Subject: A pool cleaner for our web shop

Hello,

We sell pool equipment online and want our own corded robotic pool cleaner for home pools of up to 15 by 7 m and 5 m deep. It should clean floor, walls and waterline by itself in a three-hour cycle, in sun and chlorinated water at up to 32 °C. We expect to sell 20,000 a year.

It should move 16 m³/h of water against 6 kPa, hold back dust down to 10 µm and carry 1 kg of wet debris. Our poolside unit and its floating cable (two cores, 8 mm across, 18.3 m long) bring 24 V and at most 115 W to the robot. It must be sealed to IP68 at 5 m, and a child's finger must not reach the impeller.

One person lifts it out, so we want 10 kg at most without the cable. Lifting it full of water can take a pull of 300 N. Some people will also haul it in by its cable, with perhaps 150 N.

It travels as a parcel, ready to use, in a carton of 480 x 480 x 520 mm inside; the coiled cable and the power unit lie in a box beside it. Nothing may shake loose on the way. Returns eat our margin: leaks, tangled cables and worn brushes are the usual causes. Customers should empty it without tools, and change brushes, filters and cable at home with one screwdriver.

The works cost should stay under 240 euros, without power unit and cable. The maker is a plastics moulder with a hand assembly line. Its own moulds take two side slides at most, and rubber is moulded for it outside.

Kind regards,
Purchasing

## Design

The robot has to sink, yet climb a wall. Those two needs set the layout, so I start with them.

**Holding on to a wall**

At 16 m³/h the pump moves 4.4 litres a second. If it throws the water straight up through a grille with about 2,560 mm² open, the jet leaves at 1.74 m/s and pushes back with 4.44 kg/s x 1.74 m/s = 7.7 N. That force presses the robot on whatever it stands on. I aim for 0.7 kg under water, or 7 N. On a wall the jet alone then asks for a friction coefficient of about 0.9, so each roller gets two soft foam rings for grip.

Letting the jet also drive the robot would save a motor. But climbing takes 7 N along the wall, and the 7.7 N are already spent on pressing. So the robot needs a drive of its own.

Two drive motors would steer it. One costs a gearmotor and a driver less, and the cost aim decides for one if coverage allows. The gearmotor turns at 70 rpm. From an 18-tooth pulley to 26-tooth roller wheels that gives 48 rpm and 0.19 m/s. With brushes 308 mm wide, three hours sweep 0.308 x 0.19 x 10,800 = 630 m², six times a floor of 15 by 7 m, or twice the 325 m² with walls 5 m high. Chance can do the steering, helped by soft fins at two corners of one side and by floats that trim the robot at the waterline.

One toothed track on each side runs over a pulley, under two guide wheels and round both roller ends. The rollers carry the drive across to the other track, so no cross shaft is needed. At its rated 2 N m the motor pulls 2 / 0.0262 = 76 N, far more than the tracks can grip under water; the rest is for grit and scrubbing. The tracks are TPU, moulded endless and 1.6 % short, and are stretched on without a tensioner. That gives about 43 N in each strand, and half of 76 is 38, so no strand of a new track goes slack at the rated torque.

The rollers stand 330 mm apart. Each is a sawn PVC extrusion with three inner keys, plugs pushed into its ends, and toothed acetal wheels whose stubs run in polyethylene bushes with about 0.35 mm of play a side for sand. The brush is an EPDM mat buttoned on along its seam, so that it can come off with the roller in place, drawn out from under the stretched foam rings. Its mould needs four jaws, so it goes to the rubber moulder.

**Two motors that must stay dry and cool**

Both motors and the board share one box. Cast aluminium would shed heat, but it needs machining and protection from chlorine. I take glass-filled PBT with 4 mm walls, and give the pump motor its own way out for heat. It draws 3.5 A x 24 V = 84 W and gives 0.22 N m x 293 rad/s = 64 W, so 20 W must leave. Its face lies on a forged and turned brass flange, whose neck stands in the pump's inflow. The drive's 31 - 15 = 16 W has only plastic round it: its temperature must be worked out.

At 5 m the water presses with 0.5 bar. Each 8 mm shaft has two pressure seals in a row with grease between them. The lid closes on a 3 mm cord in a groove 2.3 mm deep, a squeeze of 23 %, under 14 screws. The water pushes the lid shut.

Both motors are brushed, for cost. The drive's 1.3 A and the pump's 3.5 A add up to 4.8 A, which is 115 W. The board carries a fuse, a reversing bridge, a tilt sensor and a shunt in the pump's line. No plug fits another's header.

The impeller is a three-blade propeller of 72 mm in glass-filled PP, with about 1.6 mm of tip gap. Rings and spokes above it straighten the jet, and the rings leave gaps of 4.7 to 4.9 mm.

**Dirt in, water out**

The pump fills the middle and its outlet the top, so the filters stand on either side of the motor box and come out below. Doors on top would spare the owner turning the robot over, but would cut up the shell beside the outlet. One bottom lid carries both cartridges right over their inlets, and 6 kPa on 0.217 x 0.295 m presses it shut with up to 380 N. Two sprung latches hold it when the pump is off. Upside down, the robot rests on two rib caps and its folded handle.

Each cartridge has 24 x 245 x 115 mm between its panels, about 0.68 litres, so in the pair 1 kg of wet leaves must pack to 0.74 kg a litre. A mesh bag would let 10 µm dust through. Sixteen packs of pleated 5 µm polyester give 0.19 m² in the space of 0.10 m² of flat cloth. Rubber flaps over the inlets keep the dirt in when the pump stops.

**Handle and floats**

A fixed handle with foam under the shell would be simpler, but its lift would act low down. I put a sealed 0.4-litre chamber at each end of a swinging handle, in floats whose axis lies 220 mm above its pivots. Each chamber takes up one side of its float, so turning the float shifts the lift. The handle swings 81° each way and lands on the side discs.

A pull of 300 N in the middle of the grip, carried by arms 167 mm to either side, bends it with 150 x 167 = 25,000 N mm. The hollow 30 x 32 mm extrusion has about 2,600 mm³, so it sees 10 MPa. Everything but the motor box, the float chambers and the foam blocks inside the tracks floods through vents. When the robot is lifted, four rubber valves in the chassis let the water out.

**What the maker can mould**

At 20,000 a year nearly every piece earns a mould. The two-slide limit shapes the chassis: the axles, posts and handle pivots of each side all point straight outward, so one slide forms them all. The shell, hoods, side plates, discs and handle are ASA, which stands the sun. Chassis, bottom lid and cartridges lie in shade and are cheaper ABS. Hoods, discs, arms and float cups each come in pairs from one mould.

**Cable, assembly and service**

An in-line swivel lets the cable untwist. At the robot two toothed halves grip the jacket and stand under the plug's two screws, so a straight pull of 150 N goes into the motor box at 75 N a screw, and not through the plug.

The motor unit is closed and leak-tested first, then screwed into the chassis from below. Pulleys, rollers, guide wheels and tracks follow, and the side plates trap them. Then come shell, cable, outlet cover, hoods, handle and discs, and last the loaded bottom lid. Thread-forming screws lock in their own thread, and the machine screws carry a locking patch.

The cable changes with only the outlet cover off. New foam rings mean taking a side plate off, which is a workshop job.

**Check against the brief**

- Carton: met with the handle up, at 422 long, 421 wide over the soft fins and 465 high. The packing must hold the handle there, since on land it falls over, and folded it makes the robot about 490 long.
- Mass: met, 8.5 kg of 10 kg.
- 24 V and 115 W: met at the rated currents, with nothing to spare; missed in short peaks, when the drive at its limit of 1.6 A and the pump at 3.5 A make 122 W. The board needs a second shunt, in the drive's line, so that it can throttle the pump to 3.1 A in those peaks: 4.7 A x 24 V = 113 W, for a little less flow.
- Flow: to be tested. I estimate 15.4 to 16.9 m³/h at 6 kPa, so it may fall just short; the tip gap must then shrink.
- 10 µm dust: missed by a little. The cloth holds it, but 54 air vents of 1.2 mm in the bottom lid let 2 to 3 % of the flow past, and two slits of 28 x 0.6 mm over the latches about half as much again. Rubber lips must close the slits, and the vents must go; the owner tips the robot on its side under water to let the lid's air out instead. Whether it all gets out, and does so again after each visit to the waterline, has to be tested: the lid's cells, 13 mm deep, hold about 0.6 litres, which would carry most of the robot's 0.7 kg. Two 4 mm vents in the shell's ribs let in another 1 % and need valves that suction shuts.
- 1 kg of debris: to be tested at that packing, and the cartridges made taller if it fails.
- IP68 at 5 m, three hours at 32 °C, and years of sun and chlorine: to be tested.
- Two side slides at most: met. Of the maker's own moulds the chassis and the float cup need two, and none needs more.
- Child's finger: to be probed. The ring gaps are under 5 mm, but a 12 mm opening in the middle lies over the turning hub. A disc in the innermost ring must close it, and costs hardly any flow there. With the lid off, fingers also reach the blades through the 13 mm over the motor box; a fixed guard must keep them out there and still let the pump's water in.
- 300 N lift: to be tested. The grip is safe; I estimate 37 MPa at one notch in a float cup's socket. ASA yields at about 45 MPa, too close for a load that can fall on a foot, so the socket needs thicker walls and a larger radius there, worked out to halve the stress.
- 150 N on the cable, tangling, brush wear and the parcel journey: to be tested, once the screws' load in a sideways haul is worked out.
- Floor, walls and waterline: to be tested, since nothing steers, and the foam rings must grip at 0.9, or larger foam blocks must lighten the robot.
- Emptying without tools, and filters and cable at home: met.
- Brushes at home: to be tested, since the mat has to be worked out from under two foam rings.
- Cost: not costed, and must be before release. One gearmotor, brushed motors, ABS in the shade and shared moulds serve it.

Weak spots remain. At the drive's peak of 2.5 N m the pull is 95 N, and one strand of track goes slack, sooner still as TPU relaxes; the tracks must be moulded shorter. The brushes reach 2 mm below the tracks as moulded, so the tracks bear only once the rubber gives. With blocked filters I expect the bottom lid to bow by about 5.5 mm; thicker ribs must keep its rim tight.

I have yet to draw the disc, the guard, the valves, the stronger socket, the shorter tracks, the lid with lips and thicker ribs and without vents, and the second shunt into the model below, and I won't release it without them.

design.py (build123d, millimetres) builds the pieces and their assembly, and ends with product, the parts list, where each made piece names the folder of its shop programs. Its other words: bodies: what moves as one, the first standing still; joins: how the copies of a body hold; joints: a tree, each at 0 in the pose drawn; after: joints that move first; holds_by: the pair that keeps a setting, or hand, or load; lifted: off the floor for this move; stops: copies that meet at the end of a range; couples: gears, screws, belts and cables; rolls: how it runs on the floor; springs: their two ends; cables: drawn only; order: each copy with the way it comes from, and how far; show: about six seconds of the product at work; comes_out: pulls right out; along: threaded on before the wire is fixed; in_place: wound, tied or threaded where it sits; limbs: a latch, tab or flap that bends as part of its piece; yearly: how many are made in a year; spec: the ratings, loads, sizes and flows of such a product; drives: what moves each axis; tools: tool points with their payload. Part 1 of 4:

FILE: design.py
"""Corded, tracked pool cleaner with a float handle. x is the travel, y runs across, z is up.

Heights count from the sole of the tracks as moulded. The brushes' fins and the foam rings reach a little lower; they give at once, and the tracks bear too.
Pieces at the sides (plates, discs, wheels, handle) are built lying down: y is their height and z the distance from the robot's middle plane.
"""

import functools
import math

from build123d import *


WALL = 2.5
DRAFT = 1
FINE_DRAFT = 0.6
SHUT_OFF = 3  # the lean of edges along which the halves of a mould shut on each other
CORNER_R, ROOT_R = 1.2, 0.5  # inside corners: between walls; at ribs, and where another piece lies close
PILOT = {2.9: 2.3, 3.5: 2.8, 4.2: 3.3}  # cored holes for thread-forming screws, ISO 7049
CLEAR = {2.9: 3.2, 3: 3.4, 3.5: 3.9, 4: 4.4, 4.2: 4.6}
BOSS = {2.9: 6, 3.5: 7.2, 4.2: 8.4}

# Running gear
AXLE_X, AXLE_Z = 165, 44
TRACK_IN, TRACK_OUT = 158, 180
TRACK_BAND, LUG_H, LUG_ROOT, LUG_TIP, LUGS = 3, 6, 7.5, 5.5, 45
TOOTH_H, TOOTH_ROOT, TOOTH_TIP, TOOTH_PLAY = 3.2, 4.4, 2.6, 0.5
WHEEL_TEETH = 26
PULLEY_TEETH = 18
TRACK_STRETCH = 1.4  # the track is moulded this much inside its running line at every wheel
WHEEL_PITCH_R = AXLE_Z - LUG_H - TRACK_BAND / 2 + TRACK_STRETCH
PULLEY_PITCH_R = WHEEL_PITCH_R * PULLEY_TEETH / WHEEL_TEETH
DRIVE_Z = 120
GUIDE_X, GUIDE_Z, GUIDE_R, GUIDE_AXLE_D = 61, 100, 17, 10
FLANGE_IN, FLANGE_OUT = TRACK_IN - 0.5, TRACK_OUT + 0.5
WHEEL_FLANGE_R, PLUG_FLANGE_R = 38.5, 39.5
FLOOD_HOLES, FLOOD_R, FLOOD_D = 6, 19.5, 7  # in every end wheel and end plug
STUB_D, STUB_END, BUSH_D, BUSH_KEY = 14, 194, 20, 8
PLUG_HEX, PLUG_DEPTH = 20, 24
PULLEY_HUB_D, PULLEY_SPIGOT_D, PULLEY_NOSE, PULLEY_FLOOR, ADAPTOR_HEX, ADAPTOR_END = 20, 10, 141, 168, 13, 154
TUBE_D, TUBE_WALL, TUBE_KEYS, TUBE_KEY_W, TUBE_KEY_H = 56, 2, 3, 2.4, 2.5
ROLLER_HALF = FLANGE_IN - WALL
BRUSH_R, BRUSH_HALF, BRUSH_BASE, BRUSH_ROWS, FIN_T = 46, 154, 2, 14, 1.8
BRUSH_TOOTH_PITCH, BRUSH_TOOTH_W, BRUSH_TOOTH_TWIST, BRUSH_BLADES = 13.5, 10, 30, 8
BRUSH_SEAM, STUDS, STUD_PITCH, STUD_D, STUD_BARB = 1.5, 7, 40, 4, 0.6
FOAM_RING_IN, FOAM_RING_OUT, FOAM_RING_BORE = 111, 133, 59

CHASSIS_X, CHASSIS_Y, CHASSIS_FOOT, CHASSIS_WALL, CHASSIS_SPLIT = 112, 151, 13, 3.6, 84
SHELF_X, SHELF_Z, SHELF_T = 145, 101, 3
TOWER_A, TOWER_B, NOTCH_A, NOTCH_B = 100, 114, 88, 104
PLATE_BOSS_X, PLATE_BOSS_Z, PLATE_PILOT_H, PLATE_SLOT = 51, 60, 5, 1.2
LID_GUIDE_X, LID_GUIDE_Y, LID_GUIDE_FOOT, LID_GUIDE_KNEE = 68.6, 128, 30, 74
DRAIN_X, DRAIN_Z, DRAIN_D, DRAIN_STEM = 92, 47, 30, 5
FOAM_PEG_X, FOAM_Z, FOAM_L, FOAM_H, FOAM_PEG_D = 26, 46, 84, 32, 8

# Shell
SHELL_Y = 155.5
SHELL_END = [(113, 96), (111.5, 128), (109, 150), (100, 174.5), (84, 196.5), (62, 213.5), (32, 225), (0, 228.5)]  # x, z at the discs
SHELL_MIDDLE = [(131.5, 96), (129, 122), (122.5, 148), (110, 173), (92, 194), (68, 210.5), (35, 223), (0, 227)]
SHELL_TAB_X, SHELL_TAB_Y = 130, 100
RIB_Y, RIB_L, RIB_W, RIB_SEAT, RIB_CROWN, RIB_TOP, RIB_SCREW_X = 123, 140, 17, 229, 237, 251, 42
RIB_SCREW_Z, RIB_BLEND, COVER_RIM_R = 237, 2, 2
COVER_A, COVER_B, COVER_TOP, COVER_ARCH_R, COVER_CROWN_R = 70, 103, 233, 118, 1300
COVER_SEAT, COVER_SCREW_X, COVER_SCREW_Z = 203, 59, 210
DISH_R, GRILLE_R, GRILLE_Z, GRILLE_SPOKES = 44, 33, 224, 12
DUCT_BORE, DUCT_FOOT, DUCT_TOP = 75, 188, 220
VANE_FOOT, VANE_H, VANE_T, VANE_PITCH, VANE_RINGS, VANE_SPOKES = 209, 7, 1.6, 6.3, 5, 4
COVER_VENT_D, RIB_VENT_D = 3, 4
CABLE_Y, CABLE_D = -85, 8
COIL_WIRE, COIL_R, COIL_PITCH, COIL_TURNS, COIL_FOOT, COIL_LEG = 1, 4.8, 4.5, 8, 216, 9
HOLDER_SCREW_X, HOLDER_SCREW_Z, HOLDER_WEB, HOLDER_JAW, HOLDER_TOP, HOLDER_BITE = 11.4, 210.5, 3, (197, 214.5), 219, 0.5
PLUG_HOLE_D, PLUG_EAR_W, PLUG_EAR_T = 29.4, 10, 3

# Hoods
HOOD_X, HOOD_Z, HOOD_SLOPE, HOOD_FRONT, HOOD_FRONT_Y, HOOD_LIP = 112, 122.5, 22.5, 186, 173.5, 91
HOOD_SCREW_X, HOOD_SCREW_Y = 139, 141

# Side plates, discs, fins
PLATE_FACE, PLATE_LEAN, PLATE_FOOT, PLATE_TOP, PLATE_FLOOR = 194, 3, 17, 124, 184
PLATE_NOSE_Y, PLATE_WINDOW_X, PLATE_WINDOW_Z, PLATE_SKIRT_X = 185, 106, 21, 107
CAP_X, CAP_Z, CAP_R, CAP_FACE_R, CAP_FACE, CAP_FOOT, CAP_FOOT_X = 160, 57, 45, 40.5, 198, 22, 123
PLATE_RIB_KNEES, PLATE_RIB_T, PLATE_RIB_EDGE, PLATE_RIB_RAMP = ((54, 66.3), (80, 24)), 1.8, 168, (112, 124)
DISC_Z = 129
DISC_ROWS = [(SHELL_Y + 0.5, 112, 100), (188.5, 105, 99), (196.5, 88, 85)]  # outboard, half length, half height
PLATE_LINER = (DISC_ROWS[1][1] - 3.2, DISC_ROWS[1][2] - 3.2)  # the side plate's floor, which lines the disc
DISC_EDGE, SLOT_OUT, SLOT_END_Z = 187, 178, 175.5
SLOT_FLOOR_X, SLOT_FLOOR_Z, SLOT_FLOOR_L = 77, 171.8, 22
DISC_SCREW_X, DISC_SCREW_Z, DISC_SCREW_SEAT = 69, 124, 189
FIN_X, FIN_Z, FIN_PEG, FIN_ROOT, FIN_DROP, FIN_REACH, FIN_SPREAD = 187, 39, 6, 22, 33, 24, 20

# Handle
PIVOT_Z, PIVOT_D, HANDLE_SWING = 180, 20, 81
RING_H = 220  # pivot to the floats' axis
ARM_IN, ARM_OUT, ARM_LEAN, ARM_COVER_FOOT = 160, 175, 3.6, 20
ARM_ROWS = [(0, 17.5), (55, 17.8), (85, 18.8), (114, 21.8), (140, 28.5), (163, 40), (182, 51), (198, 57)]  # height over the pivot, half width
ARM_FACE = [(30, ARM_OUT), (114, 178.8), (200, 189.5)]
RING_IN, RING_R, RING_SHOULDER, RING_FACE, RING_MOUTH_R = 168, 63, 186, 199, 48.5
CUP_R, CUP_WALL, CUP_TIP, CUP_BELLY, CUP_NOSE = 62.5, 3, 63, 122, 62
STRAP_R, STRAP_TIP, WINDOW_Y, TOP_WINDOW_Y = 68.5, 56, 118, 131
STRAP_TOP = [(0, 22), (14, 25), (33, 39), (54, 56)]  # edges of the bands and keel, seen along the grip
STRAP_UNDER = [(80, 18), (56, 16.5), (34, 8), (19, -10), (13, -32), (12, -55), (12, -80)]
BAND_ANGLE, BAND_SCREW_R, BAND_SLOT_W, BAND_SLOT_END, EAR_SEAT = 31, 65, 7, 155, 188
GRIP_W, GRIP_H, GRIP_R, GRIP_RISE, GRIP_BLEND = 30, 32, 9, 4, 4.5
GRIP_HALF, GRIP_PLAY, SOCKET_WALL, SOCKET_WAIST = 90, 0.1, 3, 68
CUP_WEB, CUP_WEB_END, KEEL_WEB_X, BAND_WEB_OFFSETS = 3, 124, 4.2, (-4.5, 4.5)
GRIP_PORT, GRIP_VENT, GRIP_VENT_D, BAND_CORING = 9.5, 8.5, 3, 8.8
BUTTON_Y, BUTTON_D = 161, 3
BUTTON_PIP_D, BUTTON_PIP_H = 2, 1.9
RING_MARK_R, RING_MARK_W = (54, 60), 1.2
FLOAT_PLAY, FLOAT_END, FLOAT_CHORD, FLOAT_TAB, FLOAT_TAB_R = 0.4, 184, 15, 197.5, 47.5
FLOAT_BULKHEAD, BULKHEAD_T, FLOAT_WEB_XS, FLOAT_WEB_T, FLOAT_HOLLOW_R = -2, 2, (-28, 0, 28), 1.4, 30
FLOAT_VENT, FLOAT_VENT_SIZE = (15, 6.1), (7, 9.4)
FLOAT_WALL, FLOAT_CHORD_T = 2.2, 1.6
FLOAT_GRIPS, FLOAT_GRIP_L = (158, 169, 180), 56
FLOAT_RINGS = (32, 42, 52)  # steps round the dome, in degrees from its belly

# Motor unit
BOX_X, BOX_Y, BOX_WALL, BOX_RIM, BOX_TOP, BOX_STEP_Y, BOX_LOW = 38, 124, 4, 80, 175, -44, 165
BOX_FLANGE_X, BOX_FLANGE_Y, BOX_SCREW_X, BOX_SCREW_PITCH, BOX_END_SCREW = 54, 140, 49, 50, (37, 135)
MOUNT_X, MOUNT_Y, BOX_CORNER_R = 61, 139, BOX_WALL / 2
GASKET_CORD, GASKET_LAND, GROOVE_W, GROOVE_DEPTH = 3, 3.5, 4, 2.3
MOTOR_D, DRIVE_L, DRIVE_FLANGE, DRIVE_BOLTS, PUMP_L, PUMP_BOLT_R = 63, 88, 64, 50, 82, 24
SHAFT_D, SHAFT_FLAT, DRIVE_SHAFT_END, DRIVE_FLAT_FROM, MOTOR_PILOT_D, MOTOR_PILOT_H = 8, 3, 146.5, 139, 16, 4
SHAFT_LEAD, SHAFT_LEAD_L = 0.8, 1.7  # the lead-in for a seal's lip, 25 degrees, DIN 3760
SEAL_D, SEAL_W, SEALS = 22, 6, 2  # rotary shaft seals 8 x 22 x 6, two in a row on each shaft
PUMP_FLANGE_T, PUMP_NECK_D, PUMP_RING_CORD, PUMP_RING_GROOVE = 4, 32, 2, (2.7, 1.55)  # O-ring 32 x 2
IMPELLER_D, IMPELLER_Z, IMPELLER_H, IMPELLER_HUB_D, IMPELLER_SHAFT_D, IMPELLER_FLAT = 72, 188, 18, 13, 6, 2.2
BLADES, BLADE_SWEEP, BLADE_PITCH, BLADE_ROOT, BLADE_TIP = 3, 96, 36, 3.2, 1.6  # thicknesses along the axis
BLADE_EDGE = 0.5  # the share of its thickness that a blade keeps at its leading and trailing edge
BLADE_PARTING = 2  # degrees beyond each edge of a blade
SOCKET_D, SOCKET_TOP, SOCKET_INSERT_D, PLUG_SCREW_X = 28, 183, 14, 21
BOARD_W, BOARD_L, BOARD_Y, BOARD_Z, BOARD_T, BOARD_HOLE_X, BOARD_HOLE_Y = 68, 76, -83, 142, 1.6, 29, 33
# No plug mates with another's header: JST VH at double pitch for the supply, JST VH for the pump, JST XH for the drive
HEADER_XS, HEADER_Y = {"supply": -17, "pump": -6, "drive": 19}, 30
HEADER_PITCH = {"supply": 7.92, "pump": 3.96, "drive": 2.5}
HEADER_HOLE = {"supply": 1.7, "pump": 1.7, "drive": 1}
PLUG_TOP = {"supply": 16.5, "pump": 16.5, "drive": 9.8}
LEAD_D = {"supply": 2, "pump": 2, "drive": 1.6}  # 18, 18 and 22 AWG
BESIDE_PUMP, PUMP_BRUSH_ANGLE, SOCKET_PIN_X = 34.5, 50, 3.5
GUARD_X, GUARD_Y, GUARD_FOOT, GUARD_TOP, GUARD_PITCH, GUARD_BAR, GUARD_SCREW_Y = 57, 128, 60, 104, 12, 3, 72

# Bottom lid and filters
LID_X, LID_Y, LID_Z, LID_FOOT, LID_RIB_PITCH, LID_RIB_H = 108.4, 147.4, 24, CHASSIS_FOOT - WALL, 25, 13
LID_RIB_T, LID_RIB_X = 1.8, 45
LID_VENT_D, LID_VENT_XS = 1.2, (30, 54)
CARTRIDGE_X, CARTRIDGE_W, CARTRIDGE_L, CARTRIDGE_H, CARTRIDGE_SCREW_Y = 84, 40, 245, 118, 113  # inside, at the floor
LIP_T, LIP_PLAY, LIP_H, REBATE_W, GROOVE_RIB_H, CAP_T, CAP_SKIRT = 2, 0.2, 10, 8, 60, 2.6, 12
INLET_Y, INLET_L, INLET_W, FLAP_T, FLAP_SEAT, FLAP_PEG_D, FLAP_PEG_PITCH = 26, 150, 19, 1.5, 1.3, 3, 60
FLAP_HINGE, FLAP_LIFT, FLAP_PEG_X = 10, 80, 15
PANEL_T, PANEL_RIM, PANEL_LEDGE, PANEL_BAYS, PLEATS, PLEAT_H, CLOTH_T = 8, 3, 1.6, 4, 10, 4.7, 0.8
PANEL_BEVEL = 0.7  # clears the cartridge's round corners
BARB_DROP, BARB_W, BARB_H, LOOP_LEG, LOOP_FLARE, CAP_FIN_PITCH = 16, 12, 0.8, 6, 4.5, 80
LATCH_W, LATCH_L, LATCH_T, LATCH_TIP, LATCH_TRAVEL, LATCH_BOSS_Y = 26, 62, 7, 151, 5, 135
LATCH_WALL = 1.8
LATCH_RAMP, LATCH_LAND, LATCH_SILL = 60, 0.8, 0.8  # degrees; the nose's blunt end; its play over the window's sill
SPRING_D, SPRING_WIRE, SPRING_FROM, SPRING_FITTED, SPRING_FREE = 4.6, 0.5, 108, 20, 25

SWIVEL_X, SWIVEL_Y, SWIVEL_D, SWIVEL_HALF = 215, 250, 26, 45
SUPPLY_PLUG_X, SUPPLY_PLUG_Y, SUPPLY_PLUG_D, SUPPLY_PLUG_L = 130, 285, 24, 45

SIDES = (-1, 1)
CORNERS = [(a, b) for a in SIDES for b in SIDES]
CARTRIDGE_Z = LID_Z + WALL + FLAP_SEAT
BARB_Z = CARTRIDGE_H - BARB_DROP
PANEL_L, PANEL_H = CARTRIDGE_L - 0.4, CARTRIDGE_H - WALL - 0.4
BAY_PITCH, BAY_H = (PANEL_L - PANEL_RIM) / PANEL_BAYS, PANEL_H - 2 * PANEL_RIM
LATCH_RAIL_X = LATCH_W / 2 + 0.3 + LID_RIB_T / 2
SOCKET_FLOOR = GRIP_HALF + SOCKET_WALL
FLOAT_FLOOR = SOCKET_FLOOR + 4.5
DRIVE_FACE, PUMP_FACE = BOX_Y - 2.5, BOX_TOP - BOX_WALL - PUMP_FLANGE_T
SEAL_FLOOR, SEAL_DEPTH = MOTOR_PILOT_H + 0.5, SEALS * SEAL_W + 0.5  # from a motor's face
DRIVE_SEAL_Y, PUMP_SEAL_Z = DRIVE_FACE + SEAL_FLOOR, PUMP_FACE + SEAL_FLOOR
STAND = BRUSH_R - AXLE_Z
PIVOT_SEAT = ARM_IN - 0.5
DRIVE_BOLT_SEAT, PUMP_BOLT_SEAT = BOX_Y + BOX_WALL + 1, BOX_TOP + 1
FAR = 600


# ---------------------------------------------------------------- features that many pieces share


def lean(length, angle=DRAFT):
    return abs(length) * math.tan(math.radians(angle))


def polar(r, angle):
    return r * math.cos(math.radians(angle)), r * math.sin(math.radians(angle))


def mirrored(half):
    """A symmetric outline from its right half."""
    return [*half, *[(-x, y) for x, y in half[::-1] if x]]


def brick(x, y, z, mode=Mode.ADD):
    """A plain block between two values on each axis."""
    corner = [min(x), min(y), min(z)]
    add(Solid.make_box(max(x) - corner[0], max(y) - corner[1], max(z) - corner[2], Plane(tuple(corner), (1, 0, 0), (0, 0, 1))), mode=mode)


def post(root, tip, d, draft=FINE_DRAFT, mode=Mode.ADD):
    """A round boss, d across at its tip and thicker toward its root."""
    way = Vector(tip) - Vector(root)
    at = Plane(root, z_dir=way)
    add(Solid.make_cone(d / 2 + lean(way.length, draft), d / 2, way.length, at) if draft else Solid.make_cylinder(d / 2, way.length, at), mode=mode)


def hole(mouth, floor, d, draft=0):
    """A cored hole, d across at its floor."""
    post(mouth, floor, d, draft, Mode.SUBTRACT)


def pilot(mouth, floor, screw):
    """A drafted hole in which that screw forms its thread."""
    hole(mouth, floor, PILOT[screw] + 0.1 - 2 * lean(math.dist(mouth, floor), 0.55), 0.55)


def pad(at, w, h, length, r=0, draft=FINE_DRAFT, mode=Mode.ADD):
    """A block w x h on a plane (or at a point, lying flat) that narrows by its draft along its length."""
    plane, less = at if isinstance(at, Plane) else Plane(at, (1, 0, 0), (0, 0, 1)), lean(length, draft)
    with BuildSketch(plane) as root:
        RectangleRounded(w, h, r) if r else Rectangle(w, h)
    with BuildSketch(plane.offset(length)) as tip:
        RectangleRounded(w - 2 * less, h - 2 * less, max(r - less, 0.2)) if r else Rectangle(w - 2 * less, h - 2 * less)
    add(Solid.make_loft([root.sketch.wire(), tip.sketch.wire()], ruled=True), mode=mode)


def oval(rows, centre=(0, 0), mode=Mode.ADD):
    """A body through ellipses (z, half length, half width)."""
    rims = []
    for z, a, b in rows:
        with BuildSketch(Plane.XY.offset(z)) as row:
            with Locations(centre):
                Ellipse(a, b)
        rims.append(row.sketch.wire())
    add(Solid.make_loft(rims, ruled=True), mode=mode)


def turned(points, centre=(0, 0), mode=Mode.ADD):
    """A section (radius, z) revolved about an upright axis; a third number rounds that corner."""
    with BuildSketch(Plane.XZ) as section:
        Polygon(*[p[:2] for p in points], align=None)
        for r, z, radius in (p for p in points if len(p) == 3):
            fillet(section.vertices().sort_by_distance((r, z, 0))[0], radius)
    add(Pos(*centre) * Solid.revolve(section.sketch.face(), 360, Axis.Z), mode=mode)


def level(edges, z):
    """The edges that lie flat at that height."""
    return edges.filter_by(lambda e: all(abs((e @ share).Z - z) < 0.01 for share in (0, 0.5, 1)))


def off_axis(edge):
    """How far an edge's middle lies from the z axis."""
    return math.hypot((edge @ 0.5).X, (edge @ 0.5).Y)


def edge_angles(part):
    """The angle between the faces at each edge; at an inside corner it is negative."""
    sides = {}
    for face in part.faces():
        for edge in face.edges():
            sides.setdefault(edge, []).append((face.normal_at(edge @ 0.5), edge % 0.5))
    pairs = {edge: pair for edge, pair in sides.items() if len(pair) == 2}
    return {edge: math.copysign(a.get_angle(b), a.cross(b).dot(way)) for edge, ((a, way), (b, _)) in pairs.items()}


def creases(part):
    """The edges at which two faces meet at an angle."""
    return ShapeList(edge for edge, angle in edge_angles(part).items() if abs(angle) > 10)


def notches(part):
    """The sharp inside corners."""
    return ShapeList(edge for edge, angle in edge_angles(part).items() if angle < -10)


def last_root(part):
    """The inside corners that the last feature has left."""
    last = set(part.edges(Select.LAST))
    return [edge for edge in notches(part) if edge in last]


def pocket(at, w, h, depth, r, floor_r, draft=FINE_DRAFT):
    """A drafted pocket whose floor runs into its walls with a radius."""
    with BuildPart(mode=Mode.PRIVATE) as core:
        pad(at, w, h, depth, r, draft)
        fillet(level(core.edges(), at[2] + depth), floor_r)
    add(core.part, mode=Mode.SUBTRACT)


def shrunk(points, by):
    """A polygon with each side moved inward."""
    turn = math.copysign(1, sum(a[0] * b[1] - b[0] * a[1] for a, b in zip(points, [*points[1:], points[0]])))
    out = []
    for i, p in enumerate(points):
        u, v = (Vector(p) - Vector(points[i - 1])).normalized(), (Vector(points[(i + 1) % len(points)]) - Vector(p)).normalized()
        step = Vector(-u.Y - v.Y, u.X + v.X) * (turn * by / (1 + u.dot(v)))
        out.append((p[0] + step.X, p[1] + step.Y))
    return out


def prism(points, plane, start, end, draft=0, mode=Mode.ADD):
    """A polygon on a plane, drawn from start to end along its normal, narrowing by its draft."""
    ends = [(points, start), (shrunk(points, lean(end - start, draft)), end)]
    rims = [Wire.make_polygon([plane.from_local_coords((x, y, at)) for x, y in outline]) for outline, at in ends]
    if draft:
        a, b = ([plane.from_local_coords((x, y, at)) for x, y in outline] for outline, at in ends)
        walls = [Face(Wire.make_polygon([a[i - 1], a[i], b[i], b[i - 1]])) for i in range(len(a))]
        solid = Solid(Shell([*walls, *map(Face, rims)])).fix()
    else:
        solid = Solid.extrude(Face(rims[0]), plane.z_dir * (end - start))
    add(solid, mode=mode)


def hexagon(flats):
    return [polar(flats / math.sqrt(3), 60 * k) for k in range(6)]


def d_shape(d, flat, start, end, draft=0, mode=Mode.ADD):
    """A round section with one flat toward +x; it has these sizes at its end and widens by its draft toward its start."""
    rims = []
    for z, grow in ((start, lean(end - start, draft)), (end, 0)):
        x, r = flat + grow, d / 2 + grow
        y = math.sqrt(r**2 - x**2)
        rims.append(Wire([Edge.make_three_point_arc((x, y, z), (-r, 0, z), (x, -y, z)), Edge.make_line((x, -y, z), (x, y, z))]))
    add(Solid.make_loft(rims, ruled=True) if draft else Solid.extrude(Face(rims[0]), (0, 0, end - start)), mode=mode)


def hood_z(x):
    return HOOD_Z - lean(1, HOOD_SLOPE) * (x - HOOD_X)


def hood_y(x):
    """The slanting seam between hood and side plate."""
    return SHELL_Y + (HOOD_FRONT_Y - SHELL_Y) * (x - HOOD_X) / (HOOD_FRONT - HOOD_X)


# ---------------------------------------------------------------- shell, covers and hoods


@functools.cache
def arch(inset):
    """The shell's barrel, fullest in the middle; inset moves it in, or out if it is negative."""
    with BuildPart() as barrel:
        for y in (-SHELL_Y - 30, 0, SHELL_Y + 30):
            share = (y / SHELL_Y) ** 2
            line = [Vector(m) + (Vector(e) - Vector(m)) * share for m, e in zip(mirrored(SHELL_MIDDLE), mirrored(SHELL_END))]
            ways = [(line[min(i + 1, len(line) - 1)] - line[max(i - 1, 0)]).normalized() for i in range(len(line))]
            line = [p + Vector(-w.Y, w.X) * inset for p, w in zip(line, ways)]
            with BuildSketch(Plane.XZ.offset(-y)):
                with BuildLine():
                    add(Edge.make_spline(line, parameters=list(range(len(line)))))
                    Line(line[-1], line[0])
                make_face()
        loft()
    return barrel.part


def rib_arch(drop, mode):
    """The round seat between a top rib and its cap, lowered by drop."""
    rise = RIB_CROWN - RIB_SEAT
    radius = (RIB_L**2 / 4 + rise**2) / (2 * rise)
    post((0, -FAR, RIB_CROWN - radius), (0, FAR, RIB_CROWN - radius), 2 * (radius - drop), 0, mode)


@functools.cache
def rib_foot(inset):
    with BuildPart() as foot:
        spread = lean(RIB_SEAT - 190, 5)
        pad((0, 0, 190), RIB_L + 2 * (spread - inset) + 1, RIB_W + 2 * (spread - inset) + 1, 50, 8 - inset, 5)
        rib_arch(inset, Mode.INTERSECT)
    return foot.part


@functools.cache
def shell_body(inset):
    """The shell's outside with its ribs and the cover's pocket, or the same moved in by inset."""
    with BuildPart() as body:
        add(arch(inset))
        pad((0, 0, 90), FAR, 2 * (SHELL_Y - inset) + 0.2, 150, mode=Mode.INTERSECT)
        with Locations(*[(0, side * RIB_Y) for side in SIDES]):
            add(rib_foot(inset))
        fillet(body.edges(Select.NEW), RIB_BLEND + inset)
        grow = inset + 0.4
        oval([(COVER_SEAT - inset, COVER_A + grow, COVER_B + grow), (243, COVER_A + grow + lean(40), COVER_B + grow + lean(40))], mode=Mode.SUBTRACT)
    return body.part


def shell_notch(mode):
    """The arches in the shell's ends, which clear the posts on the chassis."""
    for side in SIDES:
        with BuildSketch(Plane.XZ.offset(side * (SHELL_Y - 8))) as notch:
            with Locations((0, SHELF_Z - 8)):
                Ellipse(NOTCH_A, NOTCH_B + 8)
        extrude(notch.sketch, side * 12, mode=mode)


def make_shell():
    with BuildPart() as shell:
        add(shell_body(0))
        fillet(level(shell.edges(), COVER_SEAT), ROOT_R)
        with BuildPart(mode=Mode.SUBTRACT) as room:
            add(shell_body(WALL))
            fillet([e for e in creases(room) if e.center().Z > SHELF_Z], CORNER_R)
        brick((-FAR, FAR), (-FAR, FAR), (0, SHELF_Z), Mode.SUBTRACT)
        shell_notch(Mode.SUBTRACT)
        with BuildPart():
            for a, b in CORNERS:
                pad((a * (SHELL_TAB_X - 3), b * SHELL_TAB_Y, SHELF_Z), 17, 16, WALL, 3, DRAFT)
                hole((a * SHELL_TAB_X, b * SHELL_TAB_Y, SHELF_Z), (a * SHELL_TAB_X, b * SHELL_TAB_Y, SHELF_Z + WALL), CLEAR[3.5])
            add(arch(WALL / 2), mode=Mode.SUBTRACT)
        for a, b in CORNERS:
            x, y = a * RIB_SCREW_X, b * RIB_Y
            post((x, y, RIB_SCREW_Z - 4), (x, y, RIB_SCREW_Z - 15), BOSS[3.5])
            pilot((x, y, RIB_SCREW_Z - 2), (x, y, RIB_SCREW_Z - 13), 3.5)
        for side in SIDES:
            x, y = side * COVER_SCREW_X, side * RIB_Y
            post((x, 0, COVER_SEAT - 1), (x, 0, COVER_SEAT - 11), BOSS[3.5])
            pilot((x, 0, COVER_SEAT), (x, 0, COVER_SEAT - 11), 3.5)
            # The ribs' crowns are the highest places inside; the air leaves there, through the caps
            hole((0, y, RIB_CROWN + 1), (0, y, RIB_CROWN - 4), RIB_VENT_D)
        hole((0, 0, COVER_SEAT), (0, 0, COVER_SEAT - WALL), DUCT_BORE + 2 * WALL + 0.8)
        # The plug and its screws go through this hatch, so the cable is changed with only the outlet cover off
        with BuildSketch(Plane.XY.offset(COVER_SEAT)):
            with Locations((0, CABLE_Y)):
                Circle(PLUG_HOLE_D / 2)
                SlotCenterToCenter(2 * PLUG_SCREW_X, PLUG_EAR_W + 1)
        extrude(amount=-WALL, mode=Mode.SUBTRACT)
    return shell.part


def make_rib_cap():
    """Upside down for its filters, the robot lies on these two and on its folded handle."""
    with BuildPart() as cap:
        foot = RIB_SEAT - 2
        pad((0, 0, foot), RIB_L, RIB_W, RIB_TOP - foot, 4.5, 3.5)
        fillet(cap.edges().group_by(Axis.Z)[-1], 1)
        with BuildPart(mode=Mode.SUBTRACT) as trough:
            pad((0, 0, RIB_TOP), RIB_L - 7, RIB_W - 7.4, foot - RIB_TOP, 2)
            rib_arch(-WALL, Mode.SUBTRACT)
            fillet(trough.edges(Select.NEW), CORNER_R)
        with Locations(*[(side * RIB_SCREW_X, 0) for side in SIDES]):
            pad((0, 0, foot), 9, RIB_W - 5, RIB_SCREW_Z + 1 - foot)
            hole((0, 0, RIB_TOP), (0, 0, foot), CLEAR[3.5])
        hole((0, 0, RIB_TOP), (0, 0, foot), RIB_VENT_D + 0.5)
        rib_arch(0, Mode.SUBTRACT)
    return cap.part


@functools.cache
def cover_body(inset):
    """The outlet cover: an oval cut from a barrel that follows the shell, dished toward the grille."""
    with BuildPart() as body:
        for y in (-COVER_B - 10, 0, COVER_B + 10):
            centre = Vector(0, COVER_TOP - COVER_ARCH_R - y**2 / (2 * COVER_CROWN_R))
            with BuildSketch(Plane.XZ.offset(-y)):
                with BuildLine():
                    bow = CenterArc(centre, COVER_ARCH_R - inset, 35, 110)
                    Line(bow @ 1, bow @ 0)
                make_face()
        loft()
        oval([(COVER_SEAT - 5 - inset, COVER_A - inset + lean(5), COVER_B - inset + lean(5)), (243, COVER_A - inset - lean(40), COVER_B - inset - lean(40))], mode=Mode.INTERSECT)
        turned([(0, GRILLE_Z - inset), (GRILLE_R + inset / 3, GRILLE_Z - inset), (2 * DISH_R - GRILLE_R + inset / 3, 2 * COVER_TOP - GRILLE_Z - inset), (0, 2 * COVER_TOP - GRILLE_Z)], mode=Mode.SUBTRACT)
    return body.part


def cable_slot(mode):
    pad((0, CABLE_Y - 15, COVER_SEAT - 1), CABLE_D + 1 + 2 * lean(COVER_TOP - COVER_SEAT - 3, SHUT_OFF), 30, 40, draft=SHUT_OFF, mode=mode)


def make_outlet_cover():
    with BuildPart() as cover:
        add(cover_body(0))
        fillet(cover.edges().filter_by(lambda e: e.center().Z > COVER_SEAT).sort_by(SortBy.LENGTH)[-1], COVER_RIM_R)
        with BuildPart(mode=Mode.SUBTRACT) as room:
            add(cover_body(WALL))
            fillet([e for e in creases(room) if e.center().Z > COVER_SEAT and off_axis(e) > DISH_R + 5], CORNER_R)
        brick((-FAR, FAR), (-FAR, FAR), (0, COVER_SEAT), Mode.SUBTRACT)
        with BuildPart():
            for side in SIDES:
                post((side * COVER_SCREW_X, 0, COVER_TOP), (side * COVER_SCREW_X, 0, COVER_SCREW_Z - WALL), 11.5)
                post((side * COVER_SCREW_X, 0, COVER_SCREW_Z), (side * COVER_SCREW_X, 0, COVER_SEAT), 8)
            with PolarLocations(DUCT_BORE / 2 + 1, 4, 45):
                pad((0, 0, COVER_TOP), 7, 2, DUCT_TOP - COVER_TOP)
            add(cover_body(WALL / 2), mode=Mode.INTERSECT)
        for side in SIDES:
            hole((side * COVER_SCREW_X, 0, COVER_TOP), (side * COVER_SCREW_X, 0, COVER_SCREW_Z), 7.6, DRAFT)
            hole((side * COVER_SCREW_X, 0, COVER_SCREW_Z), (side * COVER_SCREW_X, 0, COVER_SEAT), CLEAR[3.5], FINE_DRAFT)
        with BuildSketch(Plane.XY.offset(GRILLE_Z)):
            Circle(GRILLE_R - 0.5)
            Circle(GRILLE_R * 0.65 + 0.8, mode=Mode.SUBTRACT)
            Circle(GRILLE_R * 0.65 - 0.8)
            Circle(5, mode=Mode.SUBTRACT)
            with PolarLocations(GRILLE_R / 2, GRILLE_SPOKES):
                Rectangle(GRILLE_R, 1.5, mode=Mode.SUBTRACT)
        extrude(amount=-WALL, mode=Mode.SUBTRACT)
        hole((0, CABLE_Y, COVER_TOP), (0, CABLE_Y, GRILLE_Z - 3), 15.4, DRAFT)
        cable_slot(Mode.SUBTRACT)
        hole((0, DISH_R + 1, COVER_TOP), (0, DISH_R + 1, GRILLE_Z), COVER_VENT_D)
    return cover.part


@functools.cache
def hood_body(inset):
    """The sloping deck over a roller, with its rounded front lip."""
    with BuildPart() as body:
        drop, front = inset / math.cos(math.radians(HOOD_SLOPE)), HOOD_FRONT - inset
        with BuildSketch(Plane.XZ) as side:
            Polygon((100, 70), (front + lean(22, 3), 70), (front, hood_z(front) - drop), (100, hood_z(100) - drop), align=None)
            fillet(side.vertices().sort_by(Axis.X)[-2], 3.5 - inset)
        extrude(amount=HOOD_FRONT_Y + 20, both=True)
    return body.part


def make_hood():
    with BuildPart() as hood:
        add(hood_body(0))
        add(hood_body(WALL), mode=Mode.SUBTRACT)
        with BuildPart():
            with Locations(*[(HOOD_SCREW_X, side * HOOD_SCREW_Y) for side in SIDES]):
                post((0, 0, HOOD_Z), (0, 0, SHELF_Z), 12)
            with Locations(*[(HOOD_SCREW_X, y) for y in (-60, 0, 60)]):
                pad((0, 0, HOOD_Z), 4.5, 2, SHELF_Z - HOOD_Z)
            add(hood_body(WALL / 2), mode=Mode.INTERSECT)
        with Locations(*[(HOOD_SCREW_X, side * HOOD_SCREW_Y) for side in SIDES]):
            hole((0, 0, HOOD_Z), (0, 0, SHELF_Z + 3), 8, DRAFT)
            hole((0, 0, SHELF_Z + 3), (0, 0, SHELF_Z), CLEAR[3.5])
        brick((0, FAR), (-FAR, FAR), (0, HOOD_LIP - 2), Mode.SUBTRACT)
        prism([(x, side * (hood_y(x) - 0.1)) for x, side in ((100, 1), (200, 1), (200, -1), (100, -1))], Plane.XY, 80, 130, FINE_DRAFT, Mode.INTERSECT)
        with BuildSketch(Plane.XY.offset(SHELF_Z)):
            with BuildLine():
                middle, end = SHELL_MIDDLE[0][0] - 0.5, SHELL_END[0][0] - 0.4
                edge = ThreePointArc((end, -SHELL_Y - 1), (middle, 0), (end, SHELL_Y + 1))
                Polyline(edge @ 1, (90, SHELL_Y + 1), (90, -SHELL_Y - 1), edge @ 0)
            make_face()
        extrude(amount=40, mode=Mode.SUBTRACT)
    return hood.part


# ---------------------------------------------------------------- side plates, discs and fins


def plate_face(height):
    return PLATE_FACE - lean(height - PLATE_FOOT, PLATE_LEAN) * math.copysign(1, height - PLATE_FOOT)


@functools.cache
def plate_body(inset):
    """The side plate as a solid: a leaning panel with a round cap at each roller and a pocket for the disc."""
    with BuildPart() as body:
        drop = inset / math.cos(math.radians(HOOD_SLOPE))
        prism(mirrored([(CAP_X + 8, -10), (CAP_X + 8, hood_z(CAP_X + 8) - drop), (60, hood_z(60) - drop)]), Plane.XY, CHASSIS_Y - 6, CAP_FACE, FINE_DRAFT)
        prism([(-20, plate_face(-20) - inset), (160, plate_face(160) - inset), (160, 210), (-20, 210)], Plane.YZ, -FAR, FAR, mode=Mode.SUBTRACT)
        slopes = [e for e in body.edges() if e.center().Z > PLATE_FLOOR and 70 < abs(e.center().X) < CAP_X and e.center().Y > CAP_Z]
        fillet(slopes, 5 - inset)
        for side in SIDES:
            shoulder = CAP_FACE - 5.5 - inset / 2
            turned([(0, CHASSIS_Y - 6), (CAP_R - inset + lean(47, FINE_DRAFT), CHASSIS_Y - 6), (CAP_R - inset, shoulder), (CAP_FACE_R - inset / 2, CAP_FACE - inset), (0, CAP_FACE - inset)], (side * CAP_X, CAP_Z))
        _, a, b = DISC_ROWS[1]
        oval([(PLATE_FLOOR + WALL - inset, a + 1 + inset, b + 1 + inset), (200, a + 1.5 + inset, b + 1.5 + inset)], (0, DISC_Z), Mode.SUBTRACT)
    return body.part


def plate_rim(mode):
    """Where the skirt ends: at the disc, along the hood's seam, and outside the track at the noses."""
    pad((0, PLATE_TOP, 140), 2 * (PLATE_SKIRT_X + lean(PLATE_FLOOR - 140, SHUT_OFF)), 80, PLATE_FLOOR - 140, draft=SHUT_OFF, mode=mode)
    prism(mirrored([(240, 100), (240, hood_y(240) + 0.2), (HOOD_X + 2, hood_y(HOOD_X + 2) + 0.2)]), Plane.XZ, -FAR, 50, mode=mode)
    prism([(-20, 100), (HOOD_LIP + 1, 100), (HOOD_LIP - 1, HOOD_FRONT_Y - 1), (CAP_Z + 15, PLATE_NOSE_Y), (-20, PLATE_NOSE_Y)], Plane.YZ, -FAR, FAR, mode=mode)


def plate_foot(mode):
    """The lower edge, which steps up under the caps."""
    edge = [(230, -30), (230, CAP_FOOT), (CAP_FOOT_X, CAP_FOOT), (CAP_FOOT_X - 1, PLATE_FOOT)]
    prism([(x, y + 0.2) for x, y in mirrored(edge)], Plane.XY, CAP_FACE + 1, PLATE_FLOOR - 4, SHUT_OFF, mode)


def lip_ends(mode):
    """The lip round the handle's slot ends at the trims."""
    pad((0, 0, SLOT_OUT - 1), FAR, 2 * SLOT_END_Z - 4, 10, draft=SHUT_OFF, mode=mode)


def pilot_ring(slot):
    """Finds a post of the chassis with its chamfered mouth; it is round, or that much longer toward the other post."""
    r, mouth = BOSS[4.2] / 2 + 0.1, PLATE_FLOOR - PLATE_PILOT_H
    for mode, rows in ((Mode.ADD, [(PLATE_FLOOR, r + 2), (mouth, r + 1.9)]), (Mode.SUBTRACT, [(PLATE_FLOOR, r), (mouth + 1, r + 0.1), (mouth, r + 1)])):
        rims = []
        for z, radius in rows:
            with BuildSketch(Plane.XY.offset(z), mode=Mode.PRIVATE) as row:
                SlotCenterToCenter(slot, 2 * radius) if slot else Circle(radius)
            rims.append(row.sketch.wire())
        add(Solid.make_loft(rims, ruled=True), mode=mode)


def plate_ribs():
    """Two ribs from seat to seat, over and under the foam float. They are deep inside the track's loop, and low beside the end wheels."""
    deep, low = PLATE_RIB_RAMP
    with BuildPart() as ribs:
        for knee in PLATE_RIB_KNEES:
            way = mirrored([(AXLE_X, AXLE_Z), knee])
            band = [(x, y + PLATE_RIB_T / 2) for x, y in way] + [(x, y - PLATE_RIB_T / 2) for x, y in way[::-1]]
            prism(band, Plane.XY, CAP_FACE, PLATE_RIB_EDGE, FINE_DRAFT)
        edge = [(deep, PLATE_RIB_EDGE), (low, PLATE_NOSE_Y + 0.5), (AXLE_X, PLATE_NOSE_Y + 0.5), (AXLE_X, CAP_FACE)]
        prism(mirrored(edge), Plane.XZ, -FAR, FAR, mode=Mode.INTERSECT)
        add(plate_body(WALL / 2), mode=Mode.INTERSECT)
        for side in SIDES:
            hole((side * AXLE_X, AXLE_Z, CAP_FACE), (side * AXLE_X, AXLE_Z, PLATE_RIB_EDGE), BUSH_D + WALL)
    return ribs.part


def side_plate(finned):
    with BuildPart() as plate:
        add(plate_body(0))
        add(plate_body(WALL), mode=Mode.SUBTRACT)
        brick((-FAR, FAR), (PLATE_TOP, FAR), (0, FAR), Mode.SUBTRACT)
        plate_rim(Mode.SUBTRACT)
        plate_foot(Mode.SUBTRACT)
        fillet([e for e in notches(plate) if e.length > CAP_R / 2], ROOT_R)
        for foot, face, span in ((PLATE_FOOT, PLATE_FACE, (-CAP_FOOT_X + 2, CAP_FOOT_X - 2)), (CAP_FOOT, CAP_FACE, (-FAR, FAR))):
            prism([(foot - 1, face - 1.5), (foot + 9, face + 0.3), (foot - 1, face + 0.3)], Plane.YZ, *span, mode=Mode.SUBTRACT)
        with Locations(*[(k * PLATE_WINDOW_X, PLATE_WINDOW_Z) for k in (-1, 0, 1)]):
            pad((0, 0, PLATE_FACE + 1), 13, 3, -5, draft=2, mode=Mode.SUBTRACT)
        # Behind the disc: the floor carries the pulley's spigot
        a, b = PLATE_LINER
        with BuildSketch(Plane.XY.offset(PLATE_FLOOR)):
            with Locations((0, DISC_Z)):
                Ellipse(a, b)
            with Locations((0, PIVOT_Z)):
                Circle(PIVOT_D / 2 + 5, mode=Mode.SUBTRACT)
        extrude(amount=WALL)
        with BuildPart():
            oval([(SLOT_OUT - 0.5, a + 0.2, b + 0.2), (PLATE_FLOOR + 1, a - 0.05, b - 0.05)], (0, DISC_Z))
            oval([(SLOT_OUT - 0.5, a - 1.6, b - 1.6), (PLATE_FLOOR + 1, a - 2, b - 2)], (0, DISC_Z), Mode.SUBTRACT)
            lip_ends(Mode.SUBTRACT)
        fillet(level(plate.edges(Select.NEW), PLATE_FLOOR).sort_by(SortBy.LENGTH)[-2], ROOT_R)
        post((0, DRIVE_Z, PLATE_FLOOR), (0, DRIVE_Z, PLATE_FLOOR - 11), PULLEY_SPIGOT_D - 0.5)
        fillet(last_root(plate), ROOT_R)
        hole((0, DRIVE_Z, PLATE_FLOOR + WALL), (0, DRIVE_Z, PLATE_FLOOR - 9), 5, FINE_DRAFT)
        for side in SIDES:
            # The floor of the handle's slot, at each trim
            floor = Plane((side * SLOT_FLOOR_X, SLOT_FLOOR_Z, PLATE_FLOOR), (*polar(1, side * (90 - HANDLE_SWING)), 0), (0, 0, 1))
            pad(floor, SLOT_FLOOR_L, WALL - 0.3, SHELL_Y + 1.5 - PLATE_FLOOR)
            # One pilot ring places the plate; the other is a slot, which only keeps it from turning
            with Locations((side * PLATE_BOSS_X, PLATE_BOSS_Z)):
                pilot_ring(PLATE_SLOT if side > 0 else 0)
            for x, z in ((GUIDE_X, GUIDE_Z), (PLATE_BOSS_X, PLATE_BOSS_Z), (DISC_SCREW_X, DISC_SCREW_Z)):
                hole((side * x, z, PLATE_FLOOR + WALL), (side * x, z, PLATE_FLOOR), CLEAR[4.2])
            # C-shaped seat for the roller's bush
            mouth, root = PLATE_NOSE_Y, CAP_FACE - WALL + 0.5
            with BuildPart():
                r = BUSH_D / 2
                turned([(r, mouth + 0.7), (r + 0.7, mouth), (r + 2.6, mouth), (r + 2.8, root), (r - 0.1, root)], (side * AXLE_X, AXLE_Z))
                pad((side * AXLE_X, AXLE_Z - BUSH_D / 2, mouth), BUSH_KEY + 0.5, 9, root - mouth, mode=Mode.SUBTRACT)
            fillet(last_root(plate), ROOT_R)
            if finned:
                x = side * FIN_X + FIN_PEG
                post((x, FIN_Z, root), (x, FIN_Z, PLATE_NOSE_Y + 2), BOSS[3.5] - 0.4)
                pilot((x, FIN_Z, CAP_FACE), (x, FIN_Z, PLATE_NOSE_Y + 2), 3.5)
                hole((x - 2 * FIN_PEG, FIN_Z, CAP_FACE), (x - 2 * FIN_PEG, FIN_Z, CAP_FACE - WALL - 1), 3)
        # The ribs keep the noses from spreading under a side load on a roller, so its stubs stay in their bushes
        add(plate_ribs())
        fillet([e for e in last_root(plate) if e.length > CAP_FACE_R], ROOT_R)
    return plate.part


def make_side_plate():
    return side_plate(False)


def make_fin_side_plate():
    return side_plate(True)


@functools.cache
def disc_body(inset):
    (z0, a0, b0), (z1, a1, b1), (z2, a2, b2) = DISC_ROWS
    with BuildPart() as body:
        first = (z0 - 6, a0 + (a0 - a1) * 6 / (z1 - z0) - inset, b0 + (b0 - b1) * 6 / (z1 - z0) - inset)
        oval([first, (z1 - inset * 0.7, a1 - inset * 0.85, b1 - inset), (z2 - inset, a2 - inset / 4, b2 - inset / 4)], (0, DISC_Z))
    return body.part


def make_disc():
    """Its rim runs inward as the two trims; the handle's arm swings between them and lands on them."""
    with BuildPart() as disc:
        add(disc_body(0))
        with BuildPart(mode=Mode.SUBTRACT) as room:
            add(disc_body(WALL))
            fillet([e for e in creases(room) if e.center().Z > SLOT_OUT], CORNER_R)
        inner, low = DISC_ROWS[0][0], PLATE_TOP + 0.5
        cut = [(0, 100), (0, DISC_EDGE), (low, DISC_EDGE), (low + lean(DISC_EDGE - inner, SHUT_OFF), inner), (SLOT_END_Z - 0.5, inner), (SLOT_END_Z, SLOT_OUT), (260, SLOT_OUT), (260, 100)]
        prism(cut, Plane.YZ, -FAR, FAR, mode=Mode.SUBTRACT)
        face = DISC_ROWS[2][0]
        with Locations(*[(side * DISC_SCREW_X, DISC_SCREW_Z) for side in SIDES]):
            post((0, 0, face - 1), (0, 0, PLATE_FLOOR + WALL), 12.6)
            fillet(disc.edges(Select.NEW), ROOT_R)
            turned([(0, DISC_SCREW_SEAT), (4.2, DISC_SCREW_SEAT), (4.3, face - 1), (5.3, face), (0, face)], mode=Mode.SUBTRACT)
            hole((0, 0, DISC_SCREW_SEAT), (0, 0, PLATE_FLOOR), CLEAR[4.2])
    return disc.part


def fin_blades(outline, thick):
    """An outline (downward, outboard) on each of the fin's two spreading blades."""
    for side in SIDES:
        down = Vector(polar(1, side * FIN_SPREAD - 90))
        prism(outline, Plane((0, 0, CAP_FACE), down, down.cross(Vector(0, 0, 1))), -thick / 2, thick / 2)


def make_corner_fin():
    """A soft forked tab, on one side only: it catches a wall that the robot meets at a slant, and swings it off."""
    with BuildPart() as fin:
        pad((0, 0, CAP_FACE), 2 * FIN_PEG + 8, 10, WALL, 3, 2)
        post((0, 0, CAP_FACE), (0, 0, CAP_FACE + 10), 4.6, 2)
        fin_blades([(0.5, 0), (FIN_ROOT, 0), (FIN_DROP, FIN_REACH - 1), (FIN_DROP - 1, FIN_REACH), (0.5, 9)], 2.2)
        post((-FIN_PEG, 0, CAP_FACE), (-FIN_PEG, 0, CAP_FACE - WALL), 2.9, 0)
        hole((FIN_PEG, 0, CAP_FACE + WALL), (FIN_PEG, 0, CAP_FACE), CLEAR[3.5])
    return fin.part


# ---------------------------------------------------------------- handle


def arm_outline(inset, z):
    with BuildSketch(Plane.XY.offset(z)) as outline:
        with BuildLine():
            slopes = [0] + [(b[1] - a[1]) / (b[0] - a[0]) for a, b in zip(ARM_ROWS, ARM_ROWS[2:])] + [0.4]
            edge = [(w - inset * math.hypot(1, s), h) for (h, w), s in zip(ARM_ROWS, slopes)]
            for side in SIDES:
                add(Edge.make_spline([Vector(side * x, y) for x, y in edge], parameters=[h for h, _ in ARM_ROWS]))
            ThreePointArc(edge[0], (0, -edge[0][0]), (-edge[0][0], 0))
            Line(edge[-1], (-edge[-1][0], edge[-1][1]))
        make_face()
    return outline.sketch.face()


def arm_back(offset):
    """The plane of the arm's inner face, or one further out."""
    return Plane((0, ARM_COVER_FOOT, ARM_IN), (1, 0, 0), (0, *polar(1, 90 + ARM_LEAN))).offset(offset)


@functools.cache
def arm_leg(inset):
    with BuildPart() as leg:
        loft([arm_outline(inset, ARM_IN - 6), arm_outline(inset + lean(40), ARM_IN + 34)], ruled=True)
        with BuildSketch(Plane.YZ):
            with BuildLine():
                face = [(h, z - inset) for h, z in ARM_FACE]
                ThreePointArc(*face)
                Polyline(face[2], (face[2][0], 220), (-40, 220), (-40, face[0][1]), face[0])
            make_face()
        extrude(amount=100, both=True, mode=Mode.SUBTRACT)
    return leg.part

def straps(inset, start, end):
    """The two bands and the keel, drawn along the grip from start and narrowing toward end."""
    rims, tops = [], len(STRAP_TOP)
    for z, by in ((start, inset), (end, inset + lean(end - start, FINE_DRAFT))):
        corner = (STRAP_UNDER[0][0], STRAP_TOP[-1][1])
        half = [Vector(x, y, z) for x, y in shrunk(mirrored([*STRAP_TOP, corner, *STRAP_UNDER]), by)[:tops + 1 + len(STRAP_UNDER)]]
        other = [Vector(-p.X, p.Y, z) for p in half]
        curves = [other[tops - 1:0:-1] + half[:tops], half[tops + 1:], other[:tops:-1]]
        lines = [half[tops - 1:tops + 1], half[tops:tops + 2], (half[-1], other[-1]), (other[tops + 1], other[tops]), (other[tops], other[tops - 1])]
        rims.append(Wire([*[Edge.make_spline(c, parameters=list(range(len(c)))) for c in curves], *[Edge.make_line(*ends) for ends in lines]]))
    return Solid.make_loft(rims, ruled=True)


def band_places():
    return [Location((0, 0, 0), (0, 0, angle)) for angle in (BAND_ANGLE, 180 - BAND_ANGLE)]


def band_pockets(grow, mode):
    """Core out the ring's ears on each side of their screws."""
    with Locations(*[Pos(0, RING_H) * band * Rot(0, 0, side * BAND_CORING) for band in band_places() for side in SIDES]):
        pad((RING_R + 1, 0, RING_IN), 4.4 + grow, 10.5 + grow, RING_SHOULDER - 4 - RING_IN + grow / 2, 1.8, mode=mode)


def ring_marks(mode):
    """Two ticks on the ring's bevel, for the arrow on the float."""
    slope = (RING_FACE - RING_SHOULDER) / (RING_R - 0.4 - RING_MOUTH_R - 3.5)
    floor = [(r, RING_SHOULDER + (RING_R - 0.4 - r) * slope - 0.6) for r in RING_MARK_R]
    for side in SIDES:
        prism([(side * r, z) for r, z in floor + [(r, RING_FACE + 1) for r in RING_MARK_R[::-1]]], Plane.YZ, -RING_MARK_W / 2, RING_MARK_W / 2, mode=mode)


def make_arm():
    bore, lip = CUP_R - CUP_WALL, FLOAT_END + WALL + FLOAT_PLAY
    with BuildPart() as arm:
        add(arm_leg(0))
        with BuildPart(mode=Mode.SUBTRACT) as channel:
            add(arm_leg(WALL))
            hole((0, RING_H, RING_FACE), (0, RING_H, ARM_IN - 7), 2 * RING_R - 0.2, FINE_DRAFT)
            fillet([e for e in creases(channel) if e.bounding_box().min.Z > ARM_OUT - WALL - 1], CORNER_R)
        with BuildPart():
            for h in (45, 80, 115):
                pad((0, h, RING_SHOULDER), 70, 2, ARM_IN - RING_SHOULDER - 2)
            pad((0, 85, RING_SHOULDER + 2), 2, 148, ARM_IN - RING_SHOULDER - 4)
            add(arm_leg(WALL / 2), mode=Mode.INTERSECT)
        split(bisect_by=arm_back(WALL), keep=Keep.TOP)
        post((0, 0, ARM_OUT - 1), (0, 0, ARM_IN), PIVOT_D + 5.4)
        hole((0, 0, ARM_IN), (0, 0, ARM_OUT), PIVOT_D + 0.4, FINE_DRAFT)
        with BuildPart(mode=Mode.PRIVATE) as ring:
            turned([(0, RING_IN), (RING_R, RING_IN), (RING_R - 0.4, RING_SHOULDER), (RING_MOUTH_R + 3.5, RING_FACE), (0, RING_FACE)])
            with BuildPart():
                turned([(0, RING_IN), (STRAP_R, RING_IN), (STRAP_R - 0.3, RING_SHOULDER - 4), (RING_R - 3, RING_SHOULDER + 3), (0, RING_SHOULDER + 3)])
                add(straps(0, RING_IN, RING_FACE), mode=Mode.INTERSECT)
                brick((-FAR, FAR), (-FAR, 0), (0, FAR), Mode.SUBTRACT)
            ring_marks(Mode.SUBTRACT)
            with Locations(*band_places()):
                post((BAND_SCREW_R, 0, RING_IN), (BAND_SCREW_R, 0, EAR_SEAT), 8.6)
                hole((BAND_SCREW_R, 0, RING_FACE), (BAND_SCREW_R, 0, EAR_SEAT), 7.6, DRAFT)
                hole((BAND_SCREW_R, 0, RING_IN), (BAND_SCREW_R, 0, EAR_SEAT), CLEAR[3.5] - 0.1, FINE_DRAFT)
        with Locations((0, RING_H)):
            add(ring.part)
            room = [(0, RING_IN - 6), (bore + 1.85, RING_IN - 6), (bore + 1.75, RING_IN + 3, ROOT_R), (bore + 0.1, RING_IN + 3), (bore - 0.1, lip - 1, CORNER_R), (RING_MOUTH_R + 4, RING_FACE - 4.2, 0.7)]
            room += [(RING_MOUTH_R + 2.8, RING_FACE - 4.2, 0.7), (RING_MOUTH_R + 2.6, lip), (RING_MOUTH_R, lip), (RING_MOUTH_R + 0.3, RING_FACE + 1), (0, RING_FACE + 1)]
            turned(room, mode=Mode.SUBTRACT)
        band_pockets(0, Mode.SUBTRACT)
    return arm.part


def make_arm_cover():
    with BuildPart() as cover:
        add(arm_leg(0))
        split(bisect_by=arm_back(0), keep=Keep.TOP)
        split(bisect_by=arm_back(WALL), keep=Keep.BOTTOM)
        with BuildPart():
            for low, high in ((47, 78), (117, 138)):
                pad(arm_back(WALL - 0.5).shift_origin(arm_back(WALL - 0.5).from_local_coords((0, (low + high) / 2 - ARM_COVER_FOOT))), 70, high - low - 2, 2.5)
            add(arm_leg(WALL + 0.2), mode=Mode.INTERSECT)
            brick((-12, 12), (0, RING_H), (0, FAR), Mode.SUBTRACT)
            add(arm_leg(WALL + 2), mode=Mode.SUBTRACT)
        brick((-FAR, FAR), (-FAR, ARM_COVER_FOOT), (0, FAR), Mode.SUBTRACT)
        hole((0, RING_H, 0), (0, RING_H, FAR), 2 * RING_R + 0.4)
        brick((-FAR, FAR), (RING_H - 45, FAR), (0, FAR), Mode.SUBTRACT)
    return cover.part


def dome_point(radius, tip, angle):
    across, along = polar(1, angle)
    return (radius - lean(RING_IN - CUP_BELLY, FINE_DRAFT)) * across**0.9, CUP_BELLY - (CUP_BELLY - tip) * along**0.9


@functools.cache
def bowl(radius, tip, top):
    """A drafted barrel with a full dome toward the grip."""
    dome = [dome_point(radius, tip, angle) for angle in (0, 20, 40, 60, 75)]
    belly = dome[0][0]
    with BuildPart() as body:
        with BuildSketch(Plane.XZ):
            with BuildLine():
                Spline(*dome, (0, tip), tangents=[(-lean(1, FINE_DRAFT), -1), (-1, 0)])
                Polyline((0, tip), (0, top), (belly + lean(top - CUP_BELLY, FINE_DRAFT), top), dome[0])
            make_face()
        revolve(axis=Axis.Z)
    return Rot(0, 0, -90) * body.part


def grip_socket(grow, start, length, draft=FINE_DRAFT, mode=Mode.ADD):
    pad((0, GRIP_RISE, start), GRIP_W + 2 * grow, GRIP_H + 2 * grow, length, GRIP_R + grow, draft, mode)


@functools.cache
def cup_room(inset):
    """What the core forms in the cup: the float's bowl, and a channel in each band and in the keel."""
    with BuildPart() as room:
        add(bowl(STRAP_R - inset, STRAP_TIP + inset, RING_IN + 10))
        add(straps(inset, RING_IN + 11, STRAP_TIP - 1), mode=Mode.INTERSECT)
        with Locations(*band_places()):
            pad((STRAP_R, 0, 80), 2 * (STRAP_R - 56), BAND_SLOT_W + 2 * inset + 1.6, RING_IN - 68, mode=Mode.SUBTRACT)
        add(bowl(CUP_R - CUP_WALL + WALL - inset, CUP_TIP + CUP_WALL - WALL + inset, RING_IN + 10))
        brick((-FAR, FAR), (-FAR, FAR), (0, CUP_NOSE + inset), Mode.SUBTRACT)
    return room.part


def button_ways(mode):
    for side in SIDES:
        pad((side * (CUP_R - CUP_WALL - 2), 0, RING_IN + 1), 6, 9, BUTTON_Y - RING_IN - 6, mode=mode)


def cup_webs():
    """Webs in the keel and in the bands, which run on into the float's hollow and brace the grip's socket."""
    with BuildPart() as webs:
        ways = [(-90, side * KEEL_WEB_X) for side in SIDES] + [(angle, offset) for angle in (BAND_ANGLE, 180 - BAND_ANGLE) for offset in BAND_WEB_OFFSETS]
        for angle, offset in ways:
            with Locations(Rot(0, 0, angle)):
                pad((STRAP_R / 2 + 5, offset, CUP_NOSE), STRAP_R, CUP_WEB, CUP_WEB_END - CUP_NOSE)
        add(cup_room(WALL / 2), mode=Mode.INTERSECT)
        with BuildPart(mode=Mode.SUBTRACT):
            add(bowl(CUP_R - CUP_WALL + 0.2, CUP_TIP + CUP_WALL - 0.2, RING_IN))
            float_hollow(-1, Mode.SUBTRACT)
        brick((-FLOAT_HOLLOW_R, FLOAT_HOLLOW_R), (-FLOAT_HOLLOW_R, FLOAT_HOLLOW_R), (SOCKET_FLOOR - 1, FAR), Mode.SUBTRACT)
    return webs.part
